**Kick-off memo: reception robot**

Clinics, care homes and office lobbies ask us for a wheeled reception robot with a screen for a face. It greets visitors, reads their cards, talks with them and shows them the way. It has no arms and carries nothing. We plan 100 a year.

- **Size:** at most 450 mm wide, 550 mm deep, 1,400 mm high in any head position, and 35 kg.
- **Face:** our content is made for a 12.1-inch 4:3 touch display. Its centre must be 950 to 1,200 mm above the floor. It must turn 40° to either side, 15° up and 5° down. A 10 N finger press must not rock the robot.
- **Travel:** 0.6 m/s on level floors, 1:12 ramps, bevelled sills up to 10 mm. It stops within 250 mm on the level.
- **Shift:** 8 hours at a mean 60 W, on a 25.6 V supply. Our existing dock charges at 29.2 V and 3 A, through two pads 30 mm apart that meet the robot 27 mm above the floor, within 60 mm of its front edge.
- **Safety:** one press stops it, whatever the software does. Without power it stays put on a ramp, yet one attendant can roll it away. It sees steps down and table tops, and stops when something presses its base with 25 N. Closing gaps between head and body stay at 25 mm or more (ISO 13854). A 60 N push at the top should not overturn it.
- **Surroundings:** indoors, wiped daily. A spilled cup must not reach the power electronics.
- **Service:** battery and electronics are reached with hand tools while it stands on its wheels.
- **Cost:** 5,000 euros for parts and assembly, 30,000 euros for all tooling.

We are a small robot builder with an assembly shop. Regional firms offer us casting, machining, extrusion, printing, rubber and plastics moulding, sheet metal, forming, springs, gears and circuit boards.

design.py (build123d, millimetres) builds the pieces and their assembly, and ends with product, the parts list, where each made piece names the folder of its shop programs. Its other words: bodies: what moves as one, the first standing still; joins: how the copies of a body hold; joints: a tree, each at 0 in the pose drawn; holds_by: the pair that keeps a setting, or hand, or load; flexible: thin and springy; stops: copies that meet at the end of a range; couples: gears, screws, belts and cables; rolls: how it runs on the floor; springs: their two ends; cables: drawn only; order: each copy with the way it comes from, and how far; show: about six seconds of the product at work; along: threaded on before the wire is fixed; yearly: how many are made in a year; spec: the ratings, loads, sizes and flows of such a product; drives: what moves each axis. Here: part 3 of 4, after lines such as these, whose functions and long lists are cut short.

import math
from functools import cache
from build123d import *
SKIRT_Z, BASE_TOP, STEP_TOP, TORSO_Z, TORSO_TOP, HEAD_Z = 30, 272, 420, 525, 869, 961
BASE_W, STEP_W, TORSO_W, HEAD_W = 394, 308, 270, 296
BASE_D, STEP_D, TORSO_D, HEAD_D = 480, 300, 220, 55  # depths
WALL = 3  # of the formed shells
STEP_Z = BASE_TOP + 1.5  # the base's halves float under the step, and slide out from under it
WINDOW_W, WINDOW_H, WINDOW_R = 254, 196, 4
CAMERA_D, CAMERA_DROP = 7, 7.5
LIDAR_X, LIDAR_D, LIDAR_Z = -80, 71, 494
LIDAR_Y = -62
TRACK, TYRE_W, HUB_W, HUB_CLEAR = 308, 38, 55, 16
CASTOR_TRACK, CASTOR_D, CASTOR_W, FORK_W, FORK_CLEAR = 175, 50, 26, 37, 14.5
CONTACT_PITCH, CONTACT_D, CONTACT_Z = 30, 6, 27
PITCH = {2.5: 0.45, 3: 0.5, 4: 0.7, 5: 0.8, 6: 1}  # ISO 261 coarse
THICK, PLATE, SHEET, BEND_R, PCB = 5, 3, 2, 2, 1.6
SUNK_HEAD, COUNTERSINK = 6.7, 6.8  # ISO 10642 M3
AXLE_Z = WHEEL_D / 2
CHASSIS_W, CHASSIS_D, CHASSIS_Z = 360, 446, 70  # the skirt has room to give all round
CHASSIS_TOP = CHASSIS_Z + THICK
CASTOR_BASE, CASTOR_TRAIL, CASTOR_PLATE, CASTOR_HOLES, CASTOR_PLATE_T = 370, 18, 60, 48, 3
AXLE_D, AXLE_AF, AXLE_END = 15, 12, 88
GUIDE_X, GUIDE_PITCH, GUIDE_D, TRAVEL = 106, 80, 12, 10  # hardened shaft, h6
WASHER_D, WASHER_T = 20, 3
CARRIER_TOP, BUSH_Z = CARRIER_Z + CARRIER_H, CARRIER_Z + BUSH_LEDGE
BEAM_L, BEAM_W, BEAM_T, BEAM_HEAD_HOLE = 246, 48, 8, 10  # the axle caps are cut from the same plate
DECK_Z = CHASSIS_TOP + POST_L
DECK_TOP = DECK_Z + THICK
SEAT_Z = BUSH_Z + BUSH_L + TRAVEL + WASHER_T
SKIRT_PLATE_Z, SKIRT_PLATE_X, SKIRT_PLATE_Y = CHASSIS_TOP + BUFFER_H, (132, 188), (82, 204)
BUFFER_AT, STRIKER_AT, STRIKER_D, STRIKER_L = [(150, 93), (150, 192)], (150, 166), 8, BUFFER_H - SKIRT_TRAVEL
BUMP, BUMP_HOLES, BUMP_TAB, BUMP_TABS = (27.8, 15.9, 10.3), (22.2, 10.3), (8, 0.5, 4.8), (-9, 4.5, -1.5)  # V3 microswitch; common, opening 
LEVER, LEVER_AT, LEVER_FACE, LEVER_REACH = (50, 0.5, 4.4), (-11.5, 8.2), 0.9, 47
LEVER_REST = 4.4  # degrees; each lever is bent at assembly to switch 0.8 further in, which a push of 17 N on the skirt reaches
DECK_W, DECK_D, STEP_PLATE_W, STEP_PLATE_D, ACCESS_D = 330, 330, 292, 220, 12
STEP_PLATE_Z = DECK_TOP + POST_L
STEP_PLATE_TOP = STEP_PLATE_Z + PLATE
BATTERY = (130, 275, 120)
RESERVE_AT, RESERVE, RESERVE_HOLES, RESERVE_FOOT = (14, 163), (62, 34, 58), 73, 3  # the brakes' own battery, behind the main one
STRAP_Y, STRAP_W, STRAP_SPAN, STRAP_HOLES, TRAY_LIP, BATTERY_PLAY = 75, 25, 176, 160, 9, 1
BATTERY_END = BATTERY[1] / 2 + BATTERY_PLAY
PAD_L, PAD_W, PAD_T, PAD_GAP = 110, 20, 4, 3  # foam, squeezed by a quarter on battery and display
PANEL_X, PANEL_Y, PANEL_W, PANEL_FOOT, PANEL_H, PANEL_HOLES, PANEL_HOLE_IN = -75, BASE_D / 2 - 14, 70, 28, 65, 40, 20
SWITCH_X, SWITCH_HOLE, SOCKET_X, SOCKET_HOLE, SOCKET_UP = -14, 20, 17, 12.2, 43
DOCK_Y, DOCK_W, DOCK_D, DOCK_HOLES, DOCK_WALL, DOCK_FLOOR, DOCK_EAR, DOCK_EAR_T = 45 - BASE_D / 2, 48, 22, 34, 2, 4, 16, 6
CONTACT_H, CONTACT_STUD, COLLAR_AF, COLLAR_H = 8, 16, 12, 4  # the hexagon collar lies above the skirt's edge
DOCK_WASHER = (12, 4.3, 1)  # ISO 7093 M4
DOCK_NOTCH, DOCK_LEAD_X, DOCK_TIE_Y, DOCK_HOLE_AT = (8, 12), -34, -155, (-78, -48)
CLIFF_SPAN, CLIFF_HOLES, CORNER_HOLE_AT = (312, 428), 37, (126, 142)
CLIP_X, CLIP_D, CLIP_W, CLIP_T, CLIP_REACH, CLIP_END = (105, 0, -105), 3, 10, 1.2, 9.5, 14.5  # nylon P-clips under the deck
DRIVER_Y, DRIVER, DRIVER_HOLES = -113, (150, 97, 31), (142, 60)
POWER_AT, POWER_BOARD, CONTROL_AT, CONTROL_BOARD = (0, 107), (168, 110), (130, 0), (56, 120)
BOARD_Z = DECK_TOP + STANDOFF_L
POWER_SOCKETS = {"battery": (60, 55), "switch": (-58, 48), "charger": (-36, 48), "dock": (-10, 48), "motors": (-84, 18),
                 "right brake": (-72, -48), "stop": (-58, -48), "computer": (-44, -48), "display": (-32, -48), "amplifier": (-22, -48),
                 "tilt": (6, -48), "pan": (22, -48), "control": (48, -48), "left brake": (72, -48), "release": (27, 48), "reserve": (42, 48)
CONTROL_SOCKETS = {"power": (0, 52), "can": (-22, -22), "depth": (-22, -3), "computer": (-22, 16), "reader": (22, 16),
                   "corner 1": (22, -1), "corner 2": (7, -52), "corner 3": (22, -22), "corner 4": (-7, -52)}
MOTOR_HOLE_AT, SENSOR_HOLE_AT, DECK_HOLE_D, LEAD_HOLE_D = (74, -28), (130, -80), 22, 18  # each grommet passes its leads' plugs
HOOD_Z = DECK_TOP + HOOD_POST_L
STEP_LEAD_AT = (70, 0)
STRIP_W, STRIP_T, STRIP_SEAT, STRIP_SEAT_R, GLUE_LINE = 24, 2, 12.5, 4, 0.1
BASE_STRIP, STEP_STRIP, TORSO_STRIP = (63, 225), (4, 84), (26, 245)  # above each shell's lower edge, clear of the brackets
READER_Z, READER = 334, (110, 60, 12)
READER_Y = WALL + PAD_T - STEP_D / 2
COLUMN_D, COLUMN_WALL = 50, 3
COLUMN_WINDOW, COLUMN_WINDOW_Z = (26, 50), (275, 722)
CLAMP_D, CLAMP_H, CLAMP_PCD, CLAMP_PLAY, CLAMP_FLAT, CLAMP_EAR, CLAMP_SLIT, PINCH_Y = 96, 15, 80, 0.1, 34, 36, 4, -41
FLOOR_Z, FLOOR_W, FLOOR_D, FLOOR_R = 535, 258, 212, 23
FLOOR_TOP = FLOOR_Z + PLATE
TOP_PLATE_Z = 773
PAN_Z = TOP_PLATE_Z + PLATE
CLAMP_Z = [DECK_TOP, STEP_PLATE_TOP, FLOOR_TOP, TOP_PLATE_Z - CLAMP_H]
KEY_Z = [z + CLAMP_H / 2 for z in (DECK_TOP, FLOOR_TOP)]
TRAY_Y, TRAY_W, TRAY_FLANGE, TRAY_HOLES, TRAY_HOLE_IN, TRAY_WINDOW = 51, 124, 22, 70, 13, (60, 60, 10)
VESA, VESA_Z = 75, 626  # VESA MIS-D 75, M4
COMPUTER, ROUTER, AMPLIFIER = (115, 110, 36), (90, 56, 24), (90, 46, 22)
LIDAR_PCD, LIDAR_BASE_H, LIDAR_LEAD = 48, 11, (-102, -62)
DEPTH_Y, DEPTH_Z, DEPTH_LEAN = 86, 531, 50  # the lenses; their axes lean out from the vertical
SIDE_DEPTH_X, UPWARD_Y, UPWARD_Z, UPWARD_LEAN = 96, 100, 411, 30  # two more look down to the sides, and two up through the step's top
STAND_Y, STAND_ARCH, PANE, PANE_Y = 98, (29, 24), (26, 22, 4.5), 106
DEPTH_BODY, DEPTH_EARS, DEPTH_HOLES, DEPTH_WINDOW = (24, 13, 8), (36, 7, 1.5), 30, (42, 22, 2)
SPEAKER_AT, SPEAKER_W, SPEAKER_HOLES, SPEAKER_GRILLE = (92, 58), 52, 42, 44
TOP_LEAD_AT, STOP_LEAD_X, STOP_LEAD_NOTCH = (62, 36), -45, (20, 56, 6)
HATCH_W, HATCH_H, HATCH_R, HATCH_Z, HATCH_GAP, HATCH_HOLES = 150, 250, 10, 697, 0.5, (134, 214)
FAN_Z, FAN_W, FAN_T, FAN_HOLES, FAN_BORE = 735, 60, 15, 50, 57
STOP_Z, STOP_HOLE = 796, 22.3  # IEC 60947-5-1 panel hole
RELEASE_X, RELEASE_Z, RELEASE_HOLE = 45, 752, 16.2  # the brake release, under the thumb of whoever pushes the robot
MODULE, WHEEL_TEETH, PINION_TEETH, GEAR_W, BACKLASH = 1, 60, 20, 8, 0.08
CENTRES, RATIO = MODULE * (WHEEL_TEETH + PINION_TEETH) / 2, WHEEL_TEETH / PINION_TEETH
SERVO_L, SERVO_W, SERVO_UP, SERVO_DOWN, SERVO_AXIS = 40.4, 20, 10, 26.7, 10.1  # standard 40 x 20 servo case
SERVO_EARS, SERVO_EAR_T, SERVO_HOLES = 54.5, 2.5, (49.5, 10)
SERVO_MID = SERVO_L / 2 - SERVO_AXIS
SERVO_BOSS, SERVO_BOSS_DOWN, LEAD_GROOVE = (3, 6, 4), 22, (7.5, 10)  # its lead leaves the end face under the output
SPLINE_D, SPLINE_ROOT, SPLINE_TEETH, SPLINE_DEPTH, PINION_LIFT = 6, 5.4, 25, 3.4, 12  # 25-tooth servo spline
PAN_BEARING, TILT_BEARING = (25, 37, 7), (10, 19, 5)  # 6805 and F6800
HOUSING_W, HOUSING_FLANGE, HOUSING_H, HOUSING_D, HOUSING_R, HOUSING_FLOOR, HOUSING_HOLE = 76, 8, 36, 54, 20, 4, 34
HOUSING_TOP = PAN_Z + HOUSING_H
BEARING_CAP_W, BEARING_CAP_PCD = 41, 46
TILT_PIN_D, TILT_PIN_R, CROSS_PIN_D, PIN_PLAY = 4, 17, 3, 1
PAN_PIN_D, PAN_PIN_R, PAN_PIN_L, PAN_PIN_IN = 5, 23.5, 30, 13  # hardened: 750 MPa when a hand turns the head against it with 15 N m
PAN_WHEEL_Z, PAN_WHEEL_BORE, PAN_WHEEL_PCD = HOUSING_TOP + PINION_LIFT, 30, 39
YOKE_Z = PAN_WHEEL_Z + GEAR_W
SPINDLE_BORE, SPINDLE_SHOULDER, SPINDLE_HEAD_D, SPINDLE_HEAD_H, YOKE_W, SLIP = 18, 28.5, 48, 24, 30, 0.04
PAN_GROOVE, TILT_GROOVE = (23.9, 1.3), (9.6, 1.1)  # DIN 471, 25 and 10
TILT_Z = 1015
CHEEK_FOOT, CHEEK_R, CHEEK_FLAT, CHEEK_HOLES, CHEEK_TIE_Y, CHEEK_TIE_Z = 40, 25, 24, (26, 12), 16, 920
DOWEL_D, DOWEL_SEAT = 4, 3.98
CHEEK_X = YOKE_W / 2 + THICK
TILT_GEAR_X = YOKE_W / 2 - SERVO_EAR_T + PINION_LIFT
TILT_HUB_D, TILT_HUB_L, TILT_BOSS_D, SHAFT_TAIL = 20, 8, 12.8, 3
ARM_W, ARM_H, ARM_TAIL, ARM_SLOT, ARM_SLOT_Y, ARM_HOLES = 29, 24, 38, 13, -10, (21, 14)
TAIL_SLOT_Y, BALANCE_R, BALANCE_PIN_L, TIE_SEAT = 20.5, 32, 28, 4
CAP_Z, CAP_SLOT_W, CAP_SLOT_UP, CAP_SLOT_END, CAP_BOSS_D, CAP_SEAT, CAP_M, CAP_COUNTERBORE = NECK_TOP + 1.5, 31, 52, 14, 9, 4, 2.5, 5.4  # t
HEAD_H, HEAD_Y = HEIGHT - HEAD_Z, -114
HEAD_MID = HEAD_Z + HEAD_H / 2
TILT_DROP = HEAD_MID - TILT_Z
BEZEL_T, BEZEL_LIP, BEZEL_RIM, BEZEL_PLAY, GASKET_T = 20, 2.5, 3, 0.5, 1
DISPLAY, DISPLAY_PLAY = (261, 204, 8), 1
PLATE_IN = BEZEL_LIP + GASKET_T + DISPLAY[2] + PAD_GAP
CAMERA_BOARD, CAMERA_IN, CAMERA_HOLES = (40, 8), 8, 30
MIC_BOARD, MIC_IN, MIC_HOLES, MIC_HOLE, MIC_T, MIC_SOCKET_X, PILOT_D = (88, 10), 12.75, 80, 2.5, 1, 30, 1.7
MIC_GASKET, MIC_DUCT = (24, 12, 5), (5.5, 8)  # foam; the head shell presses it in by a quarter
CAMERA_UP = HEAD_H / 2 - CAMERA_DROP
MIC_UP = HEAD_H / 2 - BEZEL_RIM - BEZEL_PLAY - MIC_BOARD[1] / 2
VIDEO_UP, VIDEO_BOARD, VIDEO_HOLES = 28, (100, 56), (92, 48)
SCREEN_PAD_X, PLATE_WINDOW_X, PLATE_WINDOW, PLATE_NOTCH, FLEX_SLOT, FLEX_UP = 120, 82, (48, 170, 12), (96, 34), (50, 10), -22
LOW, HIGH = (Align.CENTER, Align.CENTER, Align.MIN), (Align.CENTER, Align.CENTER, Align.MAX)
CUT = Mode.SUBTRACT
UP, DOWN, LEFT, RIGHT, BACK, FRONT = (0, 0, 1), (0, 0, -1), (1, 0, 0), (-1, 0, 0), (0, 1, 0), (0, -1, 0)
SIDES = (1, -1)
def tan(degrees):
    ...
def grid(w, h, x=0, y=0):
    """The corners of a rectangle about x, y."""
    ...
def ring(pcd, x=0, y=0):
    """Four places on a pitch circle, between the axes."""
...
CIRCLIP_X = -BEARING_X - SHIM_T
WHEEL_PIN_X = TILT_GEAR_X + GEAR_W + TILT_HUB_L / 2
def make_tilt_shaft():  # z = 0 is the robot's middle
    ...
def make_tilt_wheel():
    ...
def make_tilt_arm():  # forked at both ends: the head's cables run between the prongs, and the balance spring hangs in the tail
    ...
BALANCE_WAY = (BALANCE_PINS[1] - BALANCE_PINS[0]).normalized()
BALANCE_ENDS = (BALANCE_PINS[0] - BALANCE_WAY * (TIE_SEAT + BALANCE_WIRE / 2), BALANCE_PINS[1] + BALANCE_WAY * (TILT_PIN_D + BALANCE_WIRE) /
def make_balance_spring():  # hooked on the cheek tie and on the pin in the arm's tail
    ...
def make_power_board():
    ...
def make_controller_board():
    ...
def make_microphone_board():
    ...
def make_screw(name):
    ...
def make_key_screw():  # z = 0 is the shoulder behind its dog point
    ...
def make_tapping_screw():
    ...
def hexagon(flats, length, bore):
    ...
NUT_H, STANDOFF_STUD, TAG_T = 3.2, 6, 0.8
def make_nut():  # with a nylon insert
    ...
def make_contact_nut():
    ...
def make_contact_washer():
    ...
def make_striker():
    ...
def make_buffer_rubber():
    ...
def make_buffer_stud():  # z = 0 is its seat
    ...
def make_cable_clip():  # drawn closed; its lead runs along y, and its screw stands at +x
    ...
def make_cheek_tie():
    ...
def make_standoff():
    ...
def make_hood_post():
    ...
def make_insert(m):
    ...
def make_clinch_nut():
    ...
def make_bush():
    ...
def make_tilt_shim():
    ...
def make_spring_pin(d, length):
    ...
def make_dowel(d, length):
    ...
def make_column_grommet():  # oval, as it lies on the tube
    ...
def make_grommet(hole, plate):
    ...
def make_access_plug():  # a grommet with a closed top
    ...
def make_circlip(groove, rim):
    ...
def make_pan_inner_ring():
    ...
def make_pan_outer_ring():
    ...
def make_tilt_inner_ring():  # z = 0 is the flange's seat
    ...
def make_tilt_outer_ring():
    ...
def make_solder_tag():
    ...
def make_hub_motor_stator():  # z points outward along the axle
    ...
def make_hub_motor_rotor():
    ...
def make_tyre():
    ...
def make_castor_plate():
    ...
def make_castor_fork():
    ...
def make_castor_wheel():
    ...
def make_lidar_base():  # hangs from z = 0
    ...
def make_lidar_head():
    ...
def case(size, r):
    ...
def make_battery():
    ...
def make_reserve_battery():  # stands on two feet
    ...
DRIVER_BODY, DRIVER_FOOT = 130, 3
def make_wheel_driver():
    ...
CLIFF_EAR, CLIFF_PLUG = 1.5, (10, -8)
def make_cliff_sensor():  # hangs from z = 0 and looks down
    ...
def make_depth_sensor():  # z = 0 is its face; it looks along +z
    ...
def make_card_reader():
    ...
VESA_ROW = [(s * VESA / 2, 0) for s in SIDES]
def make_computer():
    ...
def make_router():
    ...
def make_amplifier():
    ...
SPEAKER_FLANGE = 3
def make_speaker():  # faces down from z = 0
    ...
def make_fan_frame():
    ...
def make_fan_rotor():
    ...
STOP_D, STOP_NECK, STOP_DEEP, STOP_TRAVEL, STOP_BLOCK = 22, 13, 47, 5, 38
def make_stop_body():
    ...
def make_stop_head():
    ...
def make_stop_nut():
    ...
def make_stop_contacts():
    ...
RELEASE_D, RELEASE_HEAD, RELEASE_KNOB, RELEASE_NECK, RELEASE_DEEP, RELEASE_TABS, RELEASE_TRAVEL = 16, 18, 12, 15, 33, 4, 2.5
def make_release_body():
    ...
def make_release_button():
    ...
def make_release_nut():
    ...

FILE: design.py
def make_bump_switch_body():  # lies on its side; its lever is at +y
    with BuildPart() as body:
        add(case(BUMP, 1))
        with Locations(*[(*LEVER_AT, z) for z in (1.2, BUMP[2] - 1.2)]):  # ears for the lever's pin
            Box(3, 2, 2.4)
        with Locations((*LEVER_AT, BUMP[2] / 2)):
            Cylinder(0.8, BUMP[2] - 2, mode=CUT)
        with Locations(*BUMP_HOLE_XY):
            Hole(1.55)
        with Locations((BUMP_TABS[0], -BUMP[1] / 2 - BUMP_TAB[0] / 2, BUMP[2] / 2)):
            Box(*BUMP_TAB, rotation=(0, 0, 90))
        with Locations(*[(BUMP[0] / 2 + BUMP_TAB[0] / 2, y, BUMP[2] / 2) for y in BUMP_TABS[1:]]):
            Box(*BUMP_TAB)
    return body.part


def make_bump_switch_lever():  # as the striker holds it at rest
    with BuildPart() as lever:
        with Locations(Pos(*LEVER_AT, BUMP[2] / 2) * Rot(0, 0, LEVER_REST)):
            Cylinder(0.7, BUMP[2] - 2.2)
            with Locations((0, LEVER_FACE)):
                Box(*LEVER, align=(Align.MIN, Align.MAX, Align.CENTER))
    return lever.part


SWITCH_DEEP, SWITCH_TABS, SOCKET_DEEP, SOCKET_TABS = 22, 3.5, 18.5, 3


def make_switch_body():
    with BuildPart() as body:
        add(turned((0, -14), (19.8, -14), (19.8, -6), (20.8, -SHEET), (19.8, -SHEET), (19.8, 0), (23, 0), (23, 2), (17.4, 2), (17.4, -6), (0, -6)))
        with Locations(at(0, 0, 0, LEFT)):
            Cylinder(1, 19)
        with Locations(*[(0, s * SWITCH_TABS, -14) for s in SIDES]):
            Box(4.8, 0.8, SWITCH_DEEP - 14, align=HIGH)
    return body.part


def make_switch_rocker():
    with BuildPart() as rocker:
        Sphere(8.3)
        with Locations(Rot(10, 0, 0)):
            Box(20, 20, 6, mode=Mode.INTERSECT)
        with Locations(at(0, 0, 0, LEFT)):
            Hole(1.05)
    return rocker.part


def make_charge_socket():
    with BuildPart() as socket:
        add(turned((0, -14), (12, -14), (12, 0), (13.8, 0), (13.8, 2), (6.3, 2), (6.3, -8), (2.45, -8), (2.45, 0), (0, 0)))
        with Locations(*[(0, s * SOCKET_TABS, -14) for s in SIDES]):
            Box(2.5, 0.5, SOCKET_DEEP - 14, align=HIGH)
    return socket.part


def make_charge_socket_nut():
    return hexagon(14, 4.3, 12)


SERVO_COLLAR = 1.6


def make_servo_case():  # z = 0 is the underside of its ears
    with BuildPart() as servo:
        with BuildSketch(Plane.XY.offset(-SERVO_DOWN)):
            with Locations((SERVO_MID, 0)):
                RectangleRounded(SERVO_L, SERVO_W, 1)
        extrude(amount=SERVO_DOWN + SERVO_UP)
        with BuildSketch():
            with Locations((SERVO_MID, 0)):
                RectangleRounded(SERVO_EARS, SERVO_W, 1.6)
            holes(4.4, SERVO_XY)
        extrude(amount=SERVO_EAR_T)
        with Locations((-SERVO_AXIS, 0, -SERVO_BOSS_DOWN)):
            Box(*SERVO_BOSS, align=(Align.MAX, Align.CENTER, Align.CENTER))
        with Locations((0, 0, SERVO_UP)):
            Cylinder(6.5, SERVO_COLLAR, align=LOW)
            Cylinder(SPLINE_D / 2 + 0.1, 4, mode=CUT)
    return servo.part


def make_servo_output():
    top = PINION_LIFT + SPLINE_DEPTH
    with BuildPart() as output:
        with Locations((0, 0, SERVO_UP - 2)):
            Cylinder(SPLINE_D / 2, SERVO_COLLAR + 2, align=LOW)
        with BuildSketch(Plane.XY.offset(top)):
            Polygon(*spline_points(0.1), align=None)
        extrude(amount=SERVO_UP + SERVO_COLLAR - top)
        with Locations((0, 0, top)):
            Hole(1.5, 5)
    return output.part


def make_display():  # z = 0 is the front of its frame; the cover glass stands in the bezel's window
    with BuildPart() as display:
        with BuildSketch():
            RectangleRounded(*DISPLAY[:2], 2)
        extrude(amount=-DISPLAY[2])
        with BuildSketch():
            RectangleRounded(WINDOW_W - 0.6, WINDOW_H - 0.6, WINDOW_R - 0.3)
        extrude(amount=BEZEL_LIP + GASKET_T - 0.3)
    return display.part


def make_camera():  # z = 0 is the front of its board
    with BuildPart() as camera:
        with BuildSketch():
            Rectangle(*CAMERA_BOARD)
            holes(MIC_HOLE, [(x, 0) for x, y in CAMERA_XY])
        extrude(amount=-MIC_T)
        Cylinder(CAMERA_D / 2 - 0.1, CAMERA_IN - 0.3, align=LOW)
        Box(20, CAMERA_BOARD[1] - 1, MIC_T + 1.2, align=HIGH)
    return camera.part


VIDEO_LIFT = 6

def make_video_board():  # stands on its own spacers
    with BuildPart() as board:
        with Locations((0, 0, VIDEO_LIFT)):
            Box(*VIDEO_BOARD, PCB, align=LOW)
            with Locations((0, VIDEO_BOARD[1] / 2 - 4), (0, 4 - VIDEO_BOARD[1] / 2)):  # sockets
                Box(60, 8, PCB + 5, align=LOW)
            with GridLocations(VIDEO_BOARD[0] - 8, 0, 2, 1):  # USB-C and 12 V, each beside a window of the screen plate
                Box(8, 10, PCB + 4, align=LOW)
            Box(18, 18, PCB + 2, align=LOW)
        with Locations(*grid(*VIDEO_HOLES)):
            Cylinder(2.8, VIDEO_LIFT, align=LOW)
            Cylinder(1.5, VIDEO_LIFT, align=LOW, mode=CUT)
    return board.part


# ---- Where the copies stand ----
def on(z, places, way=UP):
    return [at(x, y, z, way) for x, y in places]


HALF_TURN = [Rot(0, 0, 0), Rot(0, 0, 180)]
HEAD = at(0, HEAD_Y, HEAD_MID, FRONT)
REAR = Plane((0, TORSO_D / 2 - WALL, HATCH_Z), x_dir=RIGHT, z_dir=BACK).location
STOP = REAR * Pos(0, STOP_Z - HATCH_Z, WALL)
RELEASE = REAR * Pos(-RELEASE_X, RELEASE_Z - HATCH_Z, WALL)
FAN = REAR * at(0, FAN_Z - HATCH_Z, 0, DOWN)
SWITCH, SOCKET = (at(PANEL_X + x, PANEL_Y, CHASSIS_TOP + SOCKET_UP, BACK) for x in (SWITCH_X, SOCKET_X))
HUBS = [at(s * TRACK / 2, 0, AXLE_Z, (s, 0, 0)) for s in SIDES]
AXLE_CAP_Z = AXLE_Z - AXLE_AF / 2 - BEAM_T
BEAM_Z = AXLE_CAP_Z - BEAM_T
BATTERY_Z = CHASSIS_TOP + SHEET
CONTACT_XY = [(s * CONTACT_PITCH / 2, DOCK_Y) for s in SIDES]
DOCK_WASHER_Z = CONTACT_Z + CONTACT_H + DOCK_FLOOR
TAG_Z = DOCK_WASHER_Z + DOCK_WASHER[2] + NUT_H
SKIRT_PLATE_TOP = SKIRT_PLATE_Z + PLATE
BUMPS = [p * BUMP_AT for p in in_corners(CHASSIS_TOP, BUMP[2])]
CLIPS = [at(x, s * CORNER_HOLE_AT[1], DECK_Z, DOWN) * Rot(0, 0, s * 90) for s in SIDES for x in CLIP_X]
PAN_SERVO = Pos(CENTRES, 0, HOUSING_TOP)
TILT_SERVO = Plane((YOKE_W / 2 - SERVO_EAR_T, 0, TILT_Z - CENTRES), x_dir=DOWN, z_dir=LEFT).location
SERVOS, MESH = [PAN_SERVO, TILT_SERVO], Rot(0, 0, 180 / PINION_TEETH)
TILT_RINGS = [at(s * CHEEK_X, 0, TILT_Z, (s, 0, 0)) for s in SIDES]
PAN_RINGS = [Pos(0, 0, z) for z in (PAN_Z + HOUSING_FLOOR, HOUSING_TOP - PAN_BEARING[2])]
TRAY_BACK = TRAY_Y + SHEET
BLOCKS = [REAR * at(x, y, 0, DOWN) * Rot(0, 0, 180 * (x < 0)) for x, y in grid(*HATCH_HOLES)]
BRACKETS = BASE_BRACKETS + KEEPER_BRACKETS + STEP_BRACKETS + FLOOR_BRACKETS + TOP_BRACKETS
MOUNTS = [turn * Pos(0, -DEPTH_Y, FLOOR_TOP) for turn in HALF_TURN] + [Rot(0, 0, s * 90) * Pos(0, -SIDE_DEPTH_X, FLOOR_TOP) for s in SIDES]
STANDS = [turn * Pos(0, -STAND_Y, STEP_PLATE_TOP) for turn in HALF_TURN]
LENSES = [p * LENS for p in MOUNTS] + [p * UPWARD_LENS for p in STANDS]  # down: ahead, astern, left, right; up: ahead, astern
SUNK = WALL - (COUNTERSINK - SUNK_HEAD) / 2


def strips(width, z, span):
    x = width / 2 - WALL - GLUE_LINE
    return [at(s * x, 0, z + sum(span) / 2, (-s, 0, 0)) for s in SIDES]


def in_head(depth, places, way=DOWN):
    return [HEAD * at(x, y, -depth, way) for x, y in places]


# each kind of screw: its size and its places
SCREWS = {
    "Castor screw": ("ISO7380 M5x8", on(CHASSIS_Z - CASTOR_PLATE_T, CASTOR_XY, DOWN)),
    "Cliff screw": ("ISO7380 M3x6", on(CHASSIS_Z - CLIFF_EAR, CLIFF_XY, DOWN)),
    "Dock screw": ("ISO7380 M4x10", on(CHASSIS_Z - DOCK_EAR_T, DOCK_XY, DOWN)),
    "Axle screw": ("ISO4762 M5x20", on(AXLE_CAP_Z, AXLE_SCREW_XY, DOWN)),
    "Beam screw": ("ISO4762 M5x25", on(BEAM_Z, BEAM_SCREW_XY, DOWN)),
    "Bracket screw": ("ISO7380 M3x10", on(SKIRT_PLATE_TOP, bracket_holes(BASE_BRACKETS)) + on(CHASSIS_Z, bracket_holes(KEEPER_BRACKETS), DOWN)
                      + on(STEP_PLATE_Z, bracket_holes(STEP_BRACKETS), DOWN) + on(FLOOR_Z, bracket_holes(FLOOR_BRACKETS), DOWN) + on(TOP_PLATE_Z, bracket_holes(TOP_BRACKETS), DOWN)),
    "Striker screw": ("ISO7380 M4x10", on(SKIRT_PLATE_TOP, STRIKER_XY)),
    "Switch screw": ("ISO7380 M3x14", on(CHASSIS_TOP + BUMP[2], BUMP_XY)),
    "Clip screw": ("ISO7380 M4x6", on(DECK_Z - 2 * CLIP_T, CLIP_XY, DOWN)),
    "Hood screw": ("ISO7380 M4x8", on(HOOD_Z + PLATE, HOOD_XY)),
    "Keeper screw": ("ISO7380 M3x10", through_bracket(KEEPER_BRACKETS, PLATE)),
    "Post screw": ("ISO7380 M6x16", on(CHASSIS_Z, GUIDE_XY + DECK_POST_XY, DOWN) + on(DECK_TOP, GUIDE_XY + DECK_POST_XY)
                   + on(DECK_Z, STEP_POST_XY, DOWN) + on(STEP_PLATE_TOP, STEP_POST_XY)),
    "Strap screw": ("ISO7380 M4x8", on(BATTERY_Z + SHEET, STRAP_XY)),
    "Panel screw": ("ISO7380 M4x6", on(CHASSIS_TOP + SHEET, PANEL_XY)),
    "Reserve screw": ("ISO7380 M4x8", on(CHASSIS_TOP + RESERVE_FOOT, RESERVE_XY)),
    "Driver screw": ("ISO7380 M4x8", on(DECK_TOP + DRIVER_FOOT, DRIVER_XY)),
    "Board screw": ("ISO7380 M3x6", on(BOARD_Z + PCB, STANDOFF_XY)),
    "Clamp screw": ("ISO7380 M6x16", [p for z in (DECK_Z, STEP_PLATE_Z, FLOOR_Z) for p in on(z, CLAMP_XY, DOWN)]),
    "Pinch screw": ("ISO4762 M6x35", [at(CLAMP_EAR / 2, PINCH_Y, z + CLAMP_H / 2, LEFT) for z in CLAMP_Z]),
    "Skirt screw": ("ISO10642 M3x12", through_bracket(BASE_BRACKETS, SUNK)),
    "Shell screw": ("ISO10642 M3x12", through_bracket(STEP_SEATS + FLOOR_BRACKETS + TOP_BRACKETS, SUNK)),
    "Hatch screw": ("ISO7380 M4x10", [REAR * p for p in on(WALL, grid(*HATCH_HOLES))]),
    "Mount screw": ("ISO7380 M3x6", on(FLOOR_TOP + PLATE, MOUNT_XY) + on(STEP_PLATE_TOP + PLATE, STAND_XY)),
    "Tray screw": ("ISO7380 M4x8", on(FLOOR_Z, TRAY_XY, DOWN) + on(PAN_Z, TRAY_XY)),
    "Unit screw": ("ISO7380 M4x8", [at(x, s * TRAY_Y, z, (0, -s, 0)) for s in SIDES for x, z in grid(VESA, VESA, 0, VESA_Z)]),
    "Lidar screw": ("ISO7380 M3x8", on(FLOOR_TOP, LIDAR_XY)),
    "Speaker screw": ("ISO7380 M3x6", on(FLOOR_TOP + SPEAKER_FLANGE, SPEAKER_XY)),
    "Fan screw": ("ISO7380 M4x25", [FAN * p for p in on(-WALL, grid(FAN_HOLES, FAN_HOLES), DOWN)]),
    "Housing screw": ("ISO7380 M6x25", on(PAN_Z + HOUSING_FLANGE, CLAMP_XY)),
    "Bearing cap screw": ("ISO7380 M3x8", on(HOUSING_TOP + SHEET, ring(BEARING_CAP_PCD))),
    "Servo screw": ("ISO7380 M4x8", [PAN_SERVO * p for p in on(SERVO_EAR_T, SERVO_XY)] + [TILT_SERVO * p for p in on(0, SERVO_XY, DOWN)]),
    "Pinion screw": ("ISO7380 M3x8", [p * Pos(0, 0, PINION_LIFT + GEAR_W) for p in SERVOS]),
    "Pan wheel screw": ("ISO7380 M4x16", on(PAN_WHEEL_Z, PAN_WHEEL_XY, DOWN)),
    "Cheek screw": ("ISO7380 M4x12", [at(s * CHEEK_X, y, YOKE_Z + z, (s, 0, 0)) for s in SIDES for y, z in CHEEK_XY + [CHEEK_TIE_AT]]),
    "Guard screw": ("ISO7380 M3x8", on(TILT_Z + ARM_H / 2 + PLATE, GUARD_XY)),
    "Neck cap screw": ("ISO4762 M2.5x10", on(TILT_Z + CHEEK_FLAT + CAP_SEAT, [(s * (CHEEK_X - THICK / 2), 0) for s in SIDES])),
    "Arm screw": ("ISO7380 M4x10", in_head(PLATE_IN, ARM_XY, UP)),
    "Video screw": ("ISO7380 M3x8", in_head(PLATE_IN, VIDEO_XY, UP)),
    "Bezel screw": ("ISO7380 M3x12", in_head(BEZEL_T, HEAD_XY)),
}


def screws(kind):
    size, places = SCREWS[kind]
    return placed(make_screw(size), places)


def placed(piece, places):
    return [place * piece for place in places]


if __name__ == "__main__":
    assembly = Compound(children=[
        Pos(0, 0, CHASSIS_Z) * make_chassis(),  # Chassis-1
        *placed(make_castor_plate(), on(CHASSIS_Z, CASTOR_AT)),  # Castor plate
        *placed(make_castor_fork(), on(CHASSIS_Z, CASTOR_AT)),  # Castor fork
        *placed(make_castor_wheel(), [at(x, y + CASTOR_TRAIL, CASTOR_D / 2, LEFT) for x, y in CASTOR_AT]),  # Castor wheel
        *placed(make_cliff_sensor(), [Pos(x, y, CHASSIS_Z) * HALF_TURN[y > 0] for x, y in CLIFF_AT]),  # Cliff sensor
        *placed(make_grommet(LEAD_HOLE_D, THICK), on(CHASSIS_Z, CHASSIS_LEAD_XY)),  # Chassis grommet
        Pos(0, DOCK_Y, CHASSIS_Z - DOCK_H) * make_dock_block(),  # Dock block-1
        *placed(make_dock_contact(), on(CONTACT_Z + CONTACT_H, CONTACT_XY)),  # Dock contact
        *placed(make_contact_washer(), on(DOCK_WASHER_Z, CONTACT_XY)),  # Contact washer
        *placed(make_contact_nut(), on(TAG_Z - NUT_H, CONTACT_XY)),  # Contact nut
        *placed(make_solder_tag(), [p * turn for p, turn in zip(on(TAG_Z, CONTACT_XY), HALF_TURN)]),  # Solder tag
        *placed(make_nut(), on(TAG_Z + TAG_T, CONTACT_XY) + [FAN * p for p in on(FAN_T, grid(FAN_HOLES, FAN_HOLES))] + on(SKIRT_PLATE_TOP, BUFFER_XY)),  # Nut
        *placed(make_buffer_rubber(), on(CHASSIS_TOP, BUFFER_XY)),  # Buffer rubber
        *placed(make_buffer_stud(), on(CHASSIS_TOP, BUFFER_XY) + on(SKIRT_PLATE_Z, BUFFER_XY, DOWN)),  # Buffer stud
        *placed(make_skirt_plate(), in_corners(SKIRT_PLATE_Z, PLATE)),  # Skirt plate
        *placed(make_striker(), on(SKIRT_PLATE_Z - STRIKER_L, STRIKER_XY)),  # Striker
        *placed(make_bump_switch_body(), BUMPS),  # Bump switch body
        *placed(make_bump_switch_lever(), BUMPS),  # Bump switch lever
        *placed(make_hub_motor_stator(), HUBS),  # Hub motor stator
        *placed(make_hub_motor_rotor(), HUBS),  # Hub motor rotor
        *placed(make_tyre(), HUBS),  # Tyre
        *placed(make_wheel_carrier(), on(AXLE_Z, [(s * GUIDE_X, 0) for s in SIDES])),  # Wheel carrier
        *placed(make_axle_cap(), on(AXLE_CAP_Z, [(s * GUIDE_X, 0) for s in SIDES])),  # Axle cap
        Pos(0, 0, BEAM_Z) * make_axle_beam(),  # Axle beam-1
        *placed(make_bush(), on(BUSH_Z, GUIDE_XY)),  # Bush
        *placed(make_guide_post(), on(CHASSIS_TOP, GUIDE_XY)),  # Guide post
        *placed(make_stop_washer(), on(CHASSIS_TOP, GUIDE_XY) + on(SEAT_Z - WASHER_T, GUIDE_XY)),  # Stop washer
        *placed(make_suspension_spring(), on(CARRIER_TOP, GUIDE_XY)),  # Suspension spring
        *placed(make_spring_seat(), on(SEAT_Z, GUIDE_XY)),  # Spring seat
        *placed(make_post(), on(CHASSIS_TOP, DECK_POST_XY) + on(DECK_TOP, STEP_POST_XY)),  # Post
        Pos(0, 0, CHASSIS_TOP) * make_battery_tray(),  # Battery tray-1
        Pos(0, 0, BATTERY_Z) * make_battery(),  # Battery-1
        Pos(*RESERVE_AT, CHASSIS_TOP) * make_reserve_battery(),  # Reserve battery-1
        *placed(make_battery_strap(), on(BATTERY_Z, [(0, s * STRAP_Y) for s in SIDES])),  # Battery strap
        at(0, -BATTERY_END, CHASSIS_TOP, FRONT) * make_battery_keeper(),  # Battery keeper-1
        *placed(make_bracket(), BRACKETS),  # Bracket
        *placed(make_foam_pad(), on(BATTERY_Z + BATTERY[2] + PAD_GAP, [(0, s * STRAP_Y) for s in SIDES], DOWN)
                + [p * Rot(0, 0, 90) for p in in_head(PLATE_IN, [(s * SCREEN_PAD_X, 0) for s in SIDES], UP)]
                + [at(0, READER_Y, READER_Z + s * (READER[1] - PAD_W) / 2, FRONT) for s in SIDES]),  # Foam pad
        Pos(PANEL_X, PANEL_Y, CHASSIS_TOP) * make_socket_panel(),  # Socket panel-1
        SWITCH * make_switch_body(),  # Main switch body-1
        SWITCH * make_switch_rocker(),  # Main switch rocker-1
        SOCKET * make_charge_socket(),  # Charge socket-1
        SOCKET * at(0, 0, -SHEET, DOWN) * make_charge_socket_nut(),  # Charge socket nut-1
        Pos(0, 0, DECK_Z) * make_deck(),  # Deck-1
        *placed(make_grommet(DECK_HOLE_D, THICK), on(DECK_Z, DECK_LEAD_XY)),  # Deck grommet
        *placed(make_cable_clip(), CLIPS),  # Cable clip
        Pos(0, DRIVER_Y, DECK_TOP) * make_wheel_driver(),  # Wheel driver-1
        *placed(make_standoff(), on(DECK_TOP, STANDOFF_XY)),  # Standoff
        Pos(*POWER_AT, BOARD_Z) * make_power_board(),  # Power board-1
        Pos(*CONTROL_AT, BOARD_Z) * make_controller_board(),  # Controller board-1
        *placed(make_hood_post(), on(DECK_TOP, HOOD_XY)),  # Hood post
        *placed(make_power_hood(), [Pos(0, 0, HOOD_Z) * turn for turn in HALF_TURN]),  # Power hood
        Pos(0, 0, HOOD_Z) * Rot(0, 0, -90) * make_controller_hood(),  # Controller hood-1
        Pos(0, 0, STEP_PLATE_Z) * make_step_plate(),  # Step plate-1
        Pos(*STEP_LEAD_AT, STEP_PLATE_Z) * make_grommet(LEAD_HOLE_D, PLATE),  # Step plate grommet-1
        *placed(make_access_plug(), on(STEP_PLATE_Z, ACCESS_XY)),  # Access plug
        *placed(make_sensor_stand(), STANDS),  # Sensor stand
        Pos(0, 0, DECK_TOP) * make_column(),  # Column-1
        *placed(make_column_grommet(), [Pos(0, 0, z) for z in COLUMN_WINDOW_Z]),  # Column grommet
        *placed(make_column_clamp(), [Pos(0, 0, z) for z in CLAMP_Z]),  # Column clamp
        *placed(make_key_screw(), [at(-COLUMN_D / 2, 0, z, RIGHT) for z in KEY_Z]),  # Key screw
        Pos(0, 0, SKIRT_Z) * make_base_front_shell(),  # Base front shell-1
        Pos(0, 0, SKIRT_Z) * HALF_TURN[1] * make_base_rear_shell(),  # Base rear shell-1
        *placed(make_base_seam_strip(), strips(BASE_W, SKIRT_Z, BASE_STRIP)),  # Base seam strip
        *placed(make_step_shell(), [Pos(0, 0, STEP_Z) * turn for turn in HALF_TURN]),  # Step shell
        *placed(make_sensor_pane(), [turn * Pos(0, -PANE_Y, STEP_TOP - WALL) for turn in HALF_TURN]),  # Sensor pane
        *placed(make_step_seam_strip(), strips(STEP_W, STEP_Z, STEP_STRIP)),  # Step seam strip
        at(0, READER_Y, READER_Z, BACK) * make_card_reader(),  # Card reader-1
        Pos(0, 0, STEP_TOP) * make_waist_cover(),  # Waist cover-1
        *placed(make_shell_block(), BLOCKS),  # Shell block
        *placed(make_insert(4), [p * at(0, 0, 0, DOWN) for p in BLOCKS]),  # Block insert
        Pos(0, 0, FLOOR_Z) * make_torso_floor(),  # Torso floor-1
        Pos(LIDAR_X, LIDAR_Y, FLOOR_Z) * make_lidar_base(),  # Lidar base-1
        Pos(LIDAR_X, LIDAR_Y, FLOOR_Z) * make_lidar_head(),  # Lidar head-1
        *placed(make_sensor_mount(), MOUNTS),  # Sensor mount
        *placed(make_depth_sensor(), LENSES),  # Depth sensor
        *placed(make_speaker(), on(FLOOR_TOP, [(s * SPEAKER_AT[0], SPEAKER_AT[1]) for s in SIDES])),  # Loudspeaker
        *placed(make_torso_tray(), [turn * Pos(0, TRAY_Y, FLOOR_TOP) for turn in HALF_TURN]),  # Torso tray
        *placed(make_clinch_nut(), on(FLOOR_TOP + SHEET, TRAY_XY) + on(TOP_PLATE_Z - SHEET, TRAY_XY, DOWN)),  # Clinch nut
        at(0, TRAY_BACK, VESA_Z, BACK) * make_computer(),  # Computer-1
        at(0, -TRAY_BACK, VESA_Z + VESA / 2, FRONT) * make_router(),  # Router-1
        at(0, -TRAY_BACK, VESA_Z - VESA / 2, FRONT) * make_amplifier(),  # Amplifier-1
        Pos(0, 0, TOP_PLATE_Z) * make_torso_top_plate(),  # Torso top plate-1
        Pos(*TOP_LEAD_AT, TOP_PLATE_Z) * make_grommet(LEAD_HOLE_D, PLATE),  # Top plate grommet-1
        Pos(0, 0, TORSO_Z) * make_torso_front_shell(),  # Torso front shell-1
        Pos(0, 0, TORSO_Z) * HALF_TURN[1] * make_torso_rear_shell(),  # Torso rear shell-1
        *placed(make_torso_seam_strip(), strips(TORSO_W, TORSO_Z, TORSO_STRIP)),  # Torso seam strip
        Pos(0, 0, TORSO_TOP) * make_neck_cover(),  # Neck cover-1
        REAR * make_hatch(),  # Hatch-1
        FAN * make_fan_frame(),  # Fan frame-1
        FAN * make_fan_rotor(),  # Fan rotor-1
        STOP * make_stop_body(),  # Stop button body-1
        STOP * make_stop_head(),  # Stop button head-1
        STOP * at(0, 0, -WALL, DOWN) * make_stop_nut(),  # Stop button nut-1
        STOP * make_stop_contacts(),  # Stop button contacts-1
        RELEASE * make_release_body(),  # Brake release body-1
        RELEASE * make_release_button(),  # Brake release button-1
        RELEASE * at(0, 0, -WALL, DOWN) * make_release_nut(),  # Brake release nut-1
        Pos(0, 0, PAN_Z) * make_pan_housing(),  # Pan housing-1
        *placed(make_pan_outer_ring(), PAN_RINGS),  # Pan bearing outer ring
        *placed(make_pan_inner_ring(), PAN_RINGS),  # Pan bearing inner ring
        Pos(0, 0, PAN_Z + HOUSING_FLOOR + PAN_BEARING[2]) * make_bearing_spacer(),  # Bearing spacer-1
        Pos(0, 0, PAN_Z + HOUSING_FLOOR + PAN_BEARING[2]) * make_inner_spacer(),  # Inner spacer-1
        Pos(0, 0, HOUSING_TOP) * make_bearing_cap(),  # Bearing cap-1
        Pos(-PAN_PIN_R, 0, HOUSING_TOP - PAN_PIN_IN) * make_dowel(PAN_PIN_D, PAN_PIN_L),  # Pan stop pin-1
        *placed(make_servo_case(), SERVOS),  # Servo case
        *placed(make_servo_output(), [p * MESH for p in SERVOS]),  # Servo output
        *placed(make_pinion(), [p * MESH * Pos(0, 0, PINION_LIFT) for p in SERVOS]),  # Pinion
        Pos(0, 0, YOKE_Z) * make_pan_spindle(),  # Pan spindle-1
        Pos(0, 0, PAN_WHEEL_Z) * make_pan_wheel(),  # Pan wheel-1
        Pos(0, 0, PAN_Z + HOUSING_FLOOR) * make_circlip(PAN_GROOVE, 2.4),  # Pan circlip-1
        *placed(make_cheek(), [at(x, 0, YOKE_Z, LEFT) for x in (YOKE_W / 2, -CHEEK_X)]),  # Cheek
        *placed(make_dowel(DOWEL_D, 2 * CHEEK_X), [at(-CHEEK_X, y, YOKE_Z + z, LEFT) for y, z in DOWEL_XY]),  # Cheek dowel
        at(-YOKE_W / 2, CHEEK_TIE_Y, CHEEK_TIE_Z, LEFT) * make_cheek_tie(),  # Cheek tie-1
        *placed(make_tilt_outer_ring(), TILT_RINGS),  # Tilt bearing outer ring
        *placed(make_tilt_inner_ring(), TILT_RINGS),  # Tilt bearing inner ring
        at(0, 0, TILT_Z, LEFT) * make_tilt_shaft(),  # Tilt shaft-1
        at(TILT_GEAR_X, 0, TILT_Z, LEFT) * make_tilt_wheel(),  # Tilt wheel-1
        Pos(WHEEL_PIN_X, 0, TILT_Z) * make_spring_pin(CROSS_PIN_D, TILT_HUB_D),  # Wheel pin-1
        at(CIRCLIP_X, 0, TILT_Z, LEFT) * make_tilt_shim(),  # Tilt shim-1
        at(CIRCLIP_X, 0, TILT_Z, LEFT) * make_circlip(TILT_GROOVE, 1.7),  # Tilt circlip-1
        Pos(0, 0, TILT_Z) * make_tilt_arm(),  # Tilt arm-1
        Pos(0, 0, TILT_Z) * make_spring_pin(CROSS_PIN_D, ARM_H),  # Arm pin-1
        at(0, TILT_PIN_R, TILT_Z, LEFT) * Rot(0, 0, 90) * make_spring_pin(TILT_PIN_D, 2 * CHEEK_X),  # Tilt stop pin-1

        at(0, BALANCE_R, TILT_Z, LEFT) * make_spring_pin(TILT_PIN_D, BALANCE_PIN_L),  # Balance pin-1
        Plane(BALANCE_ENDS[0], x_dir=BALANCE_WAY.cross(Vector(LEFT)), z_dir=BALANCE_WAY).location * make_balance_spring(),  # Balance spring-1
        Pos(0, 0, TILT_Z) * make_tilt_guard(),  # Tilt guard-1
        Pos(0, 0, TILT_Z) * make_neck_cap(),  # Neck cap-1
        HEAD * make_head_shell(),  # Head shell-1
        HEAD * Pos(0, 0, -PLATE_IN - PLATE) * make_screen_plate(),  # Screen plate-1
        HEAD * at(0, VIDEO_UP, -PLATE_IN - PLATE, DOWN) * make_video_board(),  # Video board-1
        HEAD * make_bezel(),  # Bezel-1
        *placed(make_insert(3), in_head(PLATE_IN, HEAD_XY)),  # Bezel insert
        HEAD * Pos(0, 0, -BEZEL_LIP - GASKET_T) * make_screen_gasket(),  # Screen gasket-1
        HEAD * Pos(0, 0, -BEZEL_LIP - GASKET_T) * make_display(),  # Display-1
        HEAD * Pos(0, CAMERA_UP, -CAMERA_IN) * make_camera(),  # Camera-1
        HEAD * at(0, MIC_UP, -MIC_IN, DOWN) * make_microphone_board(),  # Microphone board-1
        HEAD * Pos(0, REBATE[1] / 2, -MIC_IN - MIC_T - MIC_GASKET[2]) * make_microphone_gasket(),  # Microphone gasket-1
        *placed(make_tapping_screw(), in_head(CAMERA_IN + MIC_T, CAMERA_XY) + in_head(MIC_IN + MIC_T, MIC_XY)
                + [p * Pos(s * DEPTH_HOLES / 2, 0, DEPTH_EARS[2] - DEPTH_BODY[2]) for p in LENSES for s in SIDES]),  # Tapping screw
        *screws("Castor screw"),  # Castor screw
        *screws("Cliff screw"),  # Cliff screw
        *screws("Dock screw"),  # Dock screw
        *screws("Axle screw"),  # Axle screw
        *screws("Beam screw"),  # Beam screw
        *screws("Bracket screw"),  # Bracket screw
        *screws("Striker screw"),  # Striker screw
        *screws("Switch screw"),  # Switch screw
        *screws("Clip screw"),  # Clip screw
        *screws("Hood screw"),  # Hood screw
        *screws("Keeper screw"),  # Keeper screw
        *screws("Post screw"),  # Post screw
        *screws("Strap screw"),  # Strap screw
        *screws("Panel screw"),  # Panel screw
        *screws("Reserve screw"),  # Reserve screw
        *screws("Driver screw"),  # Driver screw
        *screws("Board screw"),  # Board screw
        *screws("Clamp screw"),  # Clamp screw
        *screws("Pinch screw"),  # Pinch screw
        *screws("Skirt screw"),  # Skirt screw
        *screws("Shell screw"),  # Shell screw
        *screws("Hatch screw"),  # Hatch screw
        *screws("Mount screw"),  # Mount screw
        *screws("Tray screw"),  # Tray screw
        *screws("Unit screw"),  # Unit screw
        *screws("Lidar screw"),  # Lidar screw
        *screws("Speaker screw"),  # Speaker screw
        *screws("Fan screw"),  # Fan screw
        *screws("Housing screw"),  # Housing screw
        *screws("Bearing cap screw"),  # Bearing cap screw
        *screws("Servo screw"),  # Servo screw
        *screws("Pinion screw"),  # Pinion screw
        *screws("Pan wheel screw"),  # Pan wheel screw
        *screws("Cheek screw"),  # Cheek screw
        *screws("Guard screw"),  # Guard screw
        *screws("Neck cap screw"),  # Neck cap screw
        *screws("Arm screw"),  # Arm screw
        *screws("Video screw"),  # Video screw
        *screws("Bezel screw"),  # Bezel screw
    ])


# ---- Cables ----
def lead(d, colour, *corners):
    """A cable along its corners (body, x, y, z), each bent at a little over three diameters."""
    points, through = [Vector(c[1:]) for c in corners], []
    ways = [(b - a).normalized() for a, b in zip(points, points[1:])]

    def note(body, point, way):
        through.append([body, [round(v, 1) for v in point], [round(v, 3) for v in way]])

    note(corners[0][0], points[0], ways[0])
    for corner, point, before, after in zip(corners[1:], points[1:], ways, ways[1:]):
        back = 3.3 * d * tan(before.get_angle(after) / 2)
        for place, way in ((point - before * back, before), (point + after * back, after)):
            if (place - Vector(through[-1][1])).length > 0.5:
                note(corner[0], place, way)
    note(corners[-1][0], points[-1], ways[-1])
    return {"d": d, "finish": colour + " plastic", "through": through}


def pair(d, apart, *corners):
    """A red and a black lead side by side, that far apart (x, y, z)."""
    return [lead(d, colour, *[(body, *(Vector(*point) + Vector(apart) * s / 2)) for body, *point in corners]) for s, colour in zip(SIDES, ("red", "black"))]


def fixed(*points):
    return [("base", *p) for p in points]


def on_head(*points):
    return [("head", x, HEAD_Y + depth, HEAD_MID + y) for x, y, depth in points]


PLUG_Z, EDGE_PLUG_Z, XT_PITCH = BOARD_Z + PCB + 7, BOARD_Z + PCB + 4, 7.2
BEHIND_DECK, PANEL_Z, UNIT_Y, COMPUTER_TOP = DECK_D / 2 + 15, CHASSIS_TOP + SOCKET_UP, TRAY_BACK + 14, VESA_Z + COMPUTER[1] / 2
LANE, INNER_LANE, MIDDLE_LANE, OUTER_LANE = 7, (-8, 262, 730), (-1, 272, 721), (6, 282, 712)  # in the column: y, and the heights in and out
BEHIND_COLUMN, DEPTH_LEAD_X, VIDEO_DEPTH = 40, 66, 27
UNDER_HOOD, CLIP_Z, OVER_STEP_PLATE = 255, DECK_Z - CLIP_T - CLIP_D / 2, STEP_PLATE_TOP + 20
LOOP_X, LOOP_Z = (66, 98), 620  # the hatch's three leads hang in loops beside the computer


def from_board(board, socket, z):
    x, y = (a + b for a, b in zip(board, socket))
    return fixed((x, y, PLUG_Z), (x, y, z))


def panel_leads(name, across, deep, tabs):
    x, y = POWER_SOCKETS[name]
    return [lead(2, colour, *from_board(POWER_AT, (x + 2 * s, y), 254), *fixed((x + 2 * s, BEHIND_DECK, 254), (x + 2 * s, BEHIND_DECK, 190), *[
        (PANEL_X + across, y, z) for y, z in ((BEHIND_DECK + 3 * s, 150), (BEHIND_DECK + 3 * s, PANEL_Z + s * tabs), (PANEL_Y - deep, PANEL_Z + s * tabs))]))
        for s, colour in zip(SIDES, ("red", "black"))]


def dock_lead(s, colour):  # it runs under the chassis, out of the battery's way
    x, y, (u, v), low = *POWER_SOCKETS["dock"], DECK_LEAD_XY[1], CHASSIS_Z - 9
    riser, side = (DOCK_HOLE_AT[0] + 2 * s, DOCK_HOLE_AT[1]), DOCK_LEAD_X + 1.2 * s
    return lead(2, colour, *from_board(POWER_AT, (x + 2 * s, y), UNDER_HOOD), *fixed(
        (u + 2 * s, v - 6, UNDER_HOOD), (u + 2 * s, v - 6, 200), (*riser, 170), (*riser, low), (side, -100, low),
        *[(x, DOCK_Y + 1.2 * s, z) for x, z in ((side, low), (s * (CONTACT_PITCH / 2 - 6.6), low), (s * (CONTACT_PITCH / 2 - 6.6), TAG_Z + 7))]))


def up_the_column(x, lane):
    y, low, high = lane
    return fixed((x, 45, low), (x, y, low), (x, y, high))


def corner_leads(k):
    """From the controller over the deck, through it ahead of or behind the wheel, and plumb down to a corner's cliff sensor; two cores go on to its bump switch.
    The leads of the two far corners cross under the deck in clips."""
    (x, y), (u, v), plug = CLIFF_AT[k], CHASSIS_LEAD_XY[k], CHASSIS_Z + CLIFF_PLUG[1]
    drop, end = (SENSOR_HOLE_AT[0] + math.copysign(2, x), math.copysign(SENSOR_HOLE_AT[1], y)), y - math.copysign(CLIFF_PLUG[0], y)
    under_deck = [(drop[0], v, CLIP_Z)] * (x < 0) + [(u, v, CLIP_Z)]
    sensor = lead(CLIP_D, "white", *from_board(CONTROL_AT, CONTROL_SOCKETS[f"corner {k + 1}"], 250), *fixed(
        (*drop, 250), (*drop, CLIP_Z - CLIP_D), *under_deck, (u, v, plug), (x, end - math.copysign(14, y), plug), (x, end, plug)))
    to_switch = [(x - math.copysign(3, x), end, plug), (x - math.copysign(3, x), end - math.copysign(12, y), plug), *[(u - math.copysign(3, x), v + math.copysign(2, y), z) for z in (plug, CHASSIS_TOP + BUMP[2] / 2)]]
    tabs = [[(BUMP_TABS[0], -BUMP[1] / 2 - BUMP_TAB[0] - far) for far in (5, 0)], [(BUMP[0] / 2 + BUMP_TAB[0] + far, BUMP_TABS[1]) for far in (6, 0)]]
    return [sensor, *[lead(1, colour, *fixed(*[Vector(p) + Vector(0, s * 0.6 * (n > 1), s * 0.6 * (n < 3)) for n, p in enumerate(to_switch)], *[(BUMPS[k] * Pos(*p, BUMP[2] / 2)).position for p in tab]))
                      for s, colour, tab in zip(SIDES, ("black", "white"), tabs)]]


def driver_lead(s, colour):
    off = s * XT_PITCH / 2
    x, y = POWER_SOCKETS["motors"][0], POWER_AT[1] + POWER_SOCKETS["motors"][1] + off
    return lead(4, colour, *fixed(*[(*p, EDGE_PLUG_Z) for p in ((x, y), (-128 - off, y), (-128 - off, DRIVER_Y - off), (-DRIVER_BODY / 2, DRIVER_Y - off))]))


def from_hub(s, apart, lift):
    """Out of the axle and up through the deck, with a bow for the wheel's travel."""
    x, y = s * (MOTOR_HOLE_AT[0] + apart), MOTOR_HOLE_AT[1]
    return [("axle", s * (AXLE_END + 2), 0, AXLE_Z + lift), ("axle", x, 0, AXLE_Z + lift), ("axle", x, 0, 102), *fixed((x, 48, 135), (x, y, 185))]


def motor_lead(s):
    return lead(5, "black", *from_hub(s, -1, -1.3), *fixed((s * (MOTOR_HOLE_AT[0] - 1), MOTOR_HOLE_AT[1], 240), (s * 56, DRIVER_Y + DRIVER[1] / 2, 240)))


def brake_lead(s, side):
    return lead(2.5, "grey", *from_hub(s, 4, 2.6), *fixed((s * (MOTOR_HOLE_AT[0] + 4), MOTOR_HOLE_AT[1], 252)), *from_board(POWER_AT, POWER_SOCKETS[f"{side} brake"], 252)[::-1])


def depth_plug(k, x):
    """From the back of a depth sensor, along its axis; each has a plug in and a plug out."""
    return [("base", *(LENSES[k] * Pos(x, 0, -DEPTH_BODY[2] - back)).position) for back in (0, 24)]


def beside_tray(x, k):
    return ("base", x, *depth_plug(k, 0)[1][2:])


def over_step_plate(x, k):
    return ("base", x, depth_plug(k, 0)[1][2] * 0.7, OVER_STEP_PLATE)


def hatch_loop(s, y):
    return [(s * LOOP_X[0], y, LOOP_Z), (s * LOOP_X[1], y, LOOP_Z)]


def servo_plug(servo, body, *corners):
    """From the boss on a servo's end face; the corners are in the servo's frame."""
    return [(body, *(servo * Pos(x - SERVO_AXIS, y, -SERVO_BOSS_DOWN)).position) for x, y in ((-SERVO_BOSS[0] / 2, 0), *corners)]


def into_head(x, side):
    """From the spindle through the neck, with a bow for pan and tilt, and between the arm's prongs to a side socket of the video board."""
    return [("neck", x, 3, 872), ("neck", x, -30, 930), ("neck", x, -14, 985), ("head", x, -22, TILT_Z), *on_head(*[
        (across, up, VIDEO_DEPTH) for across, up in ((x, -TILT_DROP), (x, -32), (side * PLATE_WINDOW_X, -32), (side * PLATE_WINDOW_X, VIDEO_UP), (side * VIDEO_BOARD[0] / 2, VIDEO_UP))])]


def copies(name, first=1, last=None):
    return [f"{name}-{k}" for k in range(first, (last or len(SCREWS[name][1])) + 1)]


def some(name, *numbers):
    return [f"{name}-{k}" for k in numbers]


def one(*names):
    return [name + "-1" for name in names]


def put(names, way=None, travel=40):
    return {"put": names, "from": way, "travel": travel} if way else {"put": names}


def put_along(names, *moves):
    """The moves lead from the place outward."""
    return {"put": names, "path": moves}


def screwed(kind, first=1, last=None):
    """Each screw goes in along its own axis."""
    return [put([name], [round(v, 4) for v in Plane(place).z_dir], 30) for name, place in zip(copies(kind, first, last), SCREWS[kind][1][first - 1:])]


def bracketed(first, last, travel=40):
    return put(copies("Bracket", first, last), UP, travel), put(copies("Bracket screw", 2 * first - 1, 2 * last), DOWN, 70)


def group(name, *steps):
    return {"group": name, "steps": list(steps)}


def made(material, finish, *names):
    return {name: {"folder": name.lower().replace(" ", "_"), "material": material, "finish": finish} for name in names}


def bought(name, material, finish, grams, *threads):
    return {"bought": name, "material": material, "finish": finish, "grams": grams, **({"threads": list(threads)} if threads else {})}


def thread(m, x, y, start, end, male=False, pitch=None):
    return {"male": male, "d": m, "pitch": pitch or PITCH[m], "from": [x, y, start], "to": [x, y, end]}


def hinge(name, on_body, moves, place, axis, **more):
    return {"name": name, "type": "hinge", "on": on_body, "moves": moves, "at": list(place), "axis": list(axis), **more}


RED, YELLOW, GREY, BLACK_ALU = "#d63e2a paint", "#f7c710 paint", "#a5a09e paint", "black anodised aluminium"
HUB_MOTOR = "hub servo motor 5.5 inch, brushless 24 V 100 W, 2 N m, Hall sensors and 1024-line encoder, with spring-applied brake 2 N m, 24 V 7 W"
CASTOR = "swivel castor, top plate 60 x 60, 50 x 26 polyurethane, 40 kg"
LIDAR = "2D lidar 360 deg, 12 m, 5 V 0.5 A, brushless scan motor"
SERVO = "serial bus servo 40 x 20, metal gears 200:1, absolute magnetic encoder over 360 deg, 7.4 V, 3.2 N m at 3.5 A, current limit set to 1.7 A"
FAN_UNIT, ROCKER = "60 mm axial fan with brushless motor, 15 deep, 12 V 1.6 W", "snap-in rocker switch for a 20 mm hole, on-off, 10 A"
STOP_UNIT, BARREL = "latching mushroom stop button for a 22 mm hole, two opening contacts, 10 A", "DC barrel socket, panel 5.5 x 2.5, M12, 30 V 5 A"
FLANGED = "flanged ball bearing F6800-2RS, 10 x 19 x 5"
BUFFER = "rubber buffer mount 10 x 15 M4, two studs 10 mm, 45 Shore A"
BUMP_SWITCH = "V3 changeover microswitch, reduced differential travel (0.07 mm at the plunger at most), with a 50 mm hinged lever, 5 A"  # it resets before the skirt is home
RELEASE_UNIT = "sealed momentary push button for a 16 mm hole, flush, one closing contact, 3 A"
WHEELS = {"left": (1, 1), "right": (2, -1)}  # copy and side

product = {
    "name": "1 service robot",
    "yearly": 100,
    "pieces": {
        **made("ABS", RED, "Base front shell", "Base rear shell", "Step shell", "Bezel", "Head shell"),
        **made("ABS", YELLOW, "Torso front shell", "Torso rear shell"),
        **made("aluminium 6061-T6", YELLOW, "Hatch"),
        **made("ABS", GREY, "Waist cover", "Neck cover"),
        **made("PA12", GREY, "Neck cap", "Tilt guard"),
        **made("PA12", "black plastic", "Dock block", "Sensor mount", "Sensor stand", "Power hood", "Controller hood"),
        **made("acrylic", "black plastic", "Sensor pane"),
        **made("ABS", "white plastic", "Base seam strip", "Step seam strip", "Torso seam strip", "Shell block"),
        **made("aluminium 6061-T6", BLACK_ALU, "Chassis", "Torso floor", "Screen plate"),
        **made("aluminium 6061-T6", "aluminium", "Deck", "Step plate", "Torso top plate", "Post", "Wheel carrier", "Axle cap", "Axle beam", "Bracket", "Battery keeper", "Skirt plate",
               "Column", "Column clamp", "Pan housing", "Bearing spacer", "Inner spacer", "Bearing cap", "Pan spindle", "Cheek", "Tilt arm"),
        **made("aluminium 5052-H32", "aluminium", "Battery tray", "Battery strap", "Torso tray"),
        **made("aluminium 5052-H32", BLACK_ALU, "Socket panel"),
        **made("aluminium 7075-T6", "aluminium", "Pan wheel", "Tilt wheel"),
        **made("stainless steel 303", "stainless steel", "Tilt shaft"),
        **made("hardened shaft steel", "ground steel", "Guide post"),
        **made("brass C360", "brass", "Pinion"),
        **made("brass C360", "nickel", "Dock contact"),
        **made("acetal (POM)", "white plastic", "Spring seat"),
        **made("spring steel", "blackened steel", "Suspension spring", "Balance spring"),
        **made("rubber NR", "black rubber", "Stop washer"),
        **made("foam", "black foam", "Foam pad", "Screen gasket", "Microphone gasket"),
        **made("FR4", "green", "Power board", "Controller board", "Microphone board"),
        "Hub motor stator": bought(HUB_MOTOR, "steel", "blackened steel", 1450),
        "Hub motor rotor": bought(HUB_MOTOR, "aluminium", "black paint", 900),
        "Tyre": bought(HUB_MOTOR, "rubber", "black rubber", 300),
        "Castor plate": bought(CASTOR, "steel", "black paint", 100),
        "Castor fork": bought(CASTOR, "steel", "black paint", 120),
        "Castor wheel": bought(CASTOR, "polyurethane", "#303030 plastic", 50),
        "Battery": bought("LiFePO4 battery pack 25.6 V 25 Ah, 30 A, with protection board and thermistor", "cells in ABS", "#2050a0 plastic", 5900),
        "Reserve battery": bought("LiFePO4 battery pack 25.6 V 0.6 Ah, 1 A, with protection board, in a closed case with two feet", "cells in ABS", "#2050a0 plastic", 180),
        "Wheel driver": bought("two-channel hub servo driver, 24 V, 15 A a channel, CAN", "aluminium", "black anodised aluminium", 450),
        "Cliff sensor": bought("infrared distance sensor GP2Y0A41SK0F, 5 V", "ABS", "black plastic", 4),
        "Depth sensor": bought("time-of-flight depth sensor, 8 x 8 zones over 45 x 45 deg, 2 m, 30 frames a second, CAN, 5 V 0.1 A", "ABS", "black plastic", 4),
        "Card reader": bought("contactless card reader 13.56 MHz, 5 V", "ABS", "black plastic", 55),
        "Main switch body": bought(ROCKER, "pa6", "black plastic", 4.1),
        "Main switch rocker": bought(ROCKER, "pc", "black plastic", 1.6),
        "Charge socket": bought(BARREL, "pa6, glass-filled", "black plastic", 2.6, thread(12, 0, 0, -14, 0, True, 1)),
        "Charge socket nut": bought(BARREL, "brass", "nickel", 2, thread(12, 0, 0, 0, 4.3, pitch=1)),
        "Lidar base": bought(LIDAR, "ABS", "#303030 plastic", 90, *[thread(3, x, y, 0, -6) for x, y in ring(LIDAR_PCD)]),
        "Lidar head": bought(LIDAR, "ABS", "#303030 plastic", 100),
        "Computer": bought("embedded computer, 12 V 25 W, VESA 75, with USB ports, USB-C display output, audio output and 12 V fan header", "aluminium", "dark grey paint", 620, *[thread(4, x, y, 0, 7) for x, y in grid(VESA, VESA)]),
        "Router": bought("Wi-Fi router, 5 V 3 W from USB", "aluminium", "dark grey paint", 140, *[thread(4, x, y, 0, 7) for x, y in VESA_ROW]),
        "Amplifier": bought("audio amplifier 2 x 5 W, 12 V", "aluminium", "dark grey paint", 110, *[thread(4, x, y, 0, 7) for x, y in VESA_ROW]),
        "Loudspeaker": bought("full-range loudspeaker 52 x 52 x 32, 4 ohm, 5 W, with gasket", "zinc steel", "zinc steel", 106),
        "Fan frame": bought(FAN_UNIT, "pbt, glass-filled", "black plastic", 24),
        "Fan rotor": bought(FAN_UNIT, "pbt, glass-filled", "dark grey plastic", 17),
        "Stop button body": bought(STOP_UNIT, "pa6", "black plastic", 14, thread(STOP_D, 0, 0, -STOP_NECK, -0.5, True, 1.5)),
        "Stop button head": bought(STOP_UNIT, "pa6", "red plastic", 14),
        "Stop button nut": bought(STOP_UNIT, "pa6", "grey plastic", 4, thread(STOP_D, 0, 0, 0, 6, pitch=1.5)),
        "Stop button contacts": bought(STOP_UNIT, "pa6", "grey plastic", 28),
        "Brake release body": bought(RELEASE_UNIT, "stainless steel 304", "stainless steel", 13.7, thread(RELEASE_D, 0, 0, 0, -RELEASE_NECK, True, 1)),
        "Brake release button": bought(RELEASE_UNIT, "stainless steel 304", "stainless steel", 2.3),
        "Brake release nut": bought(RELEASE_UNIT, "brass", "nickel", 2.4, thread(RELEASE_D, 0, 0, 0, 3, pitch=1)),
        "Bump switch body": bought(BUMP_SWITCH, "pbt", "black plastic", 6.1),
        "Bump switch lever": bought(BUMP_SWITCH, "stainless steel 304", "stainless steel", 1),
        "Buffer rubber": bought(BUFFER, "rubber", "black rubber", 1.2),
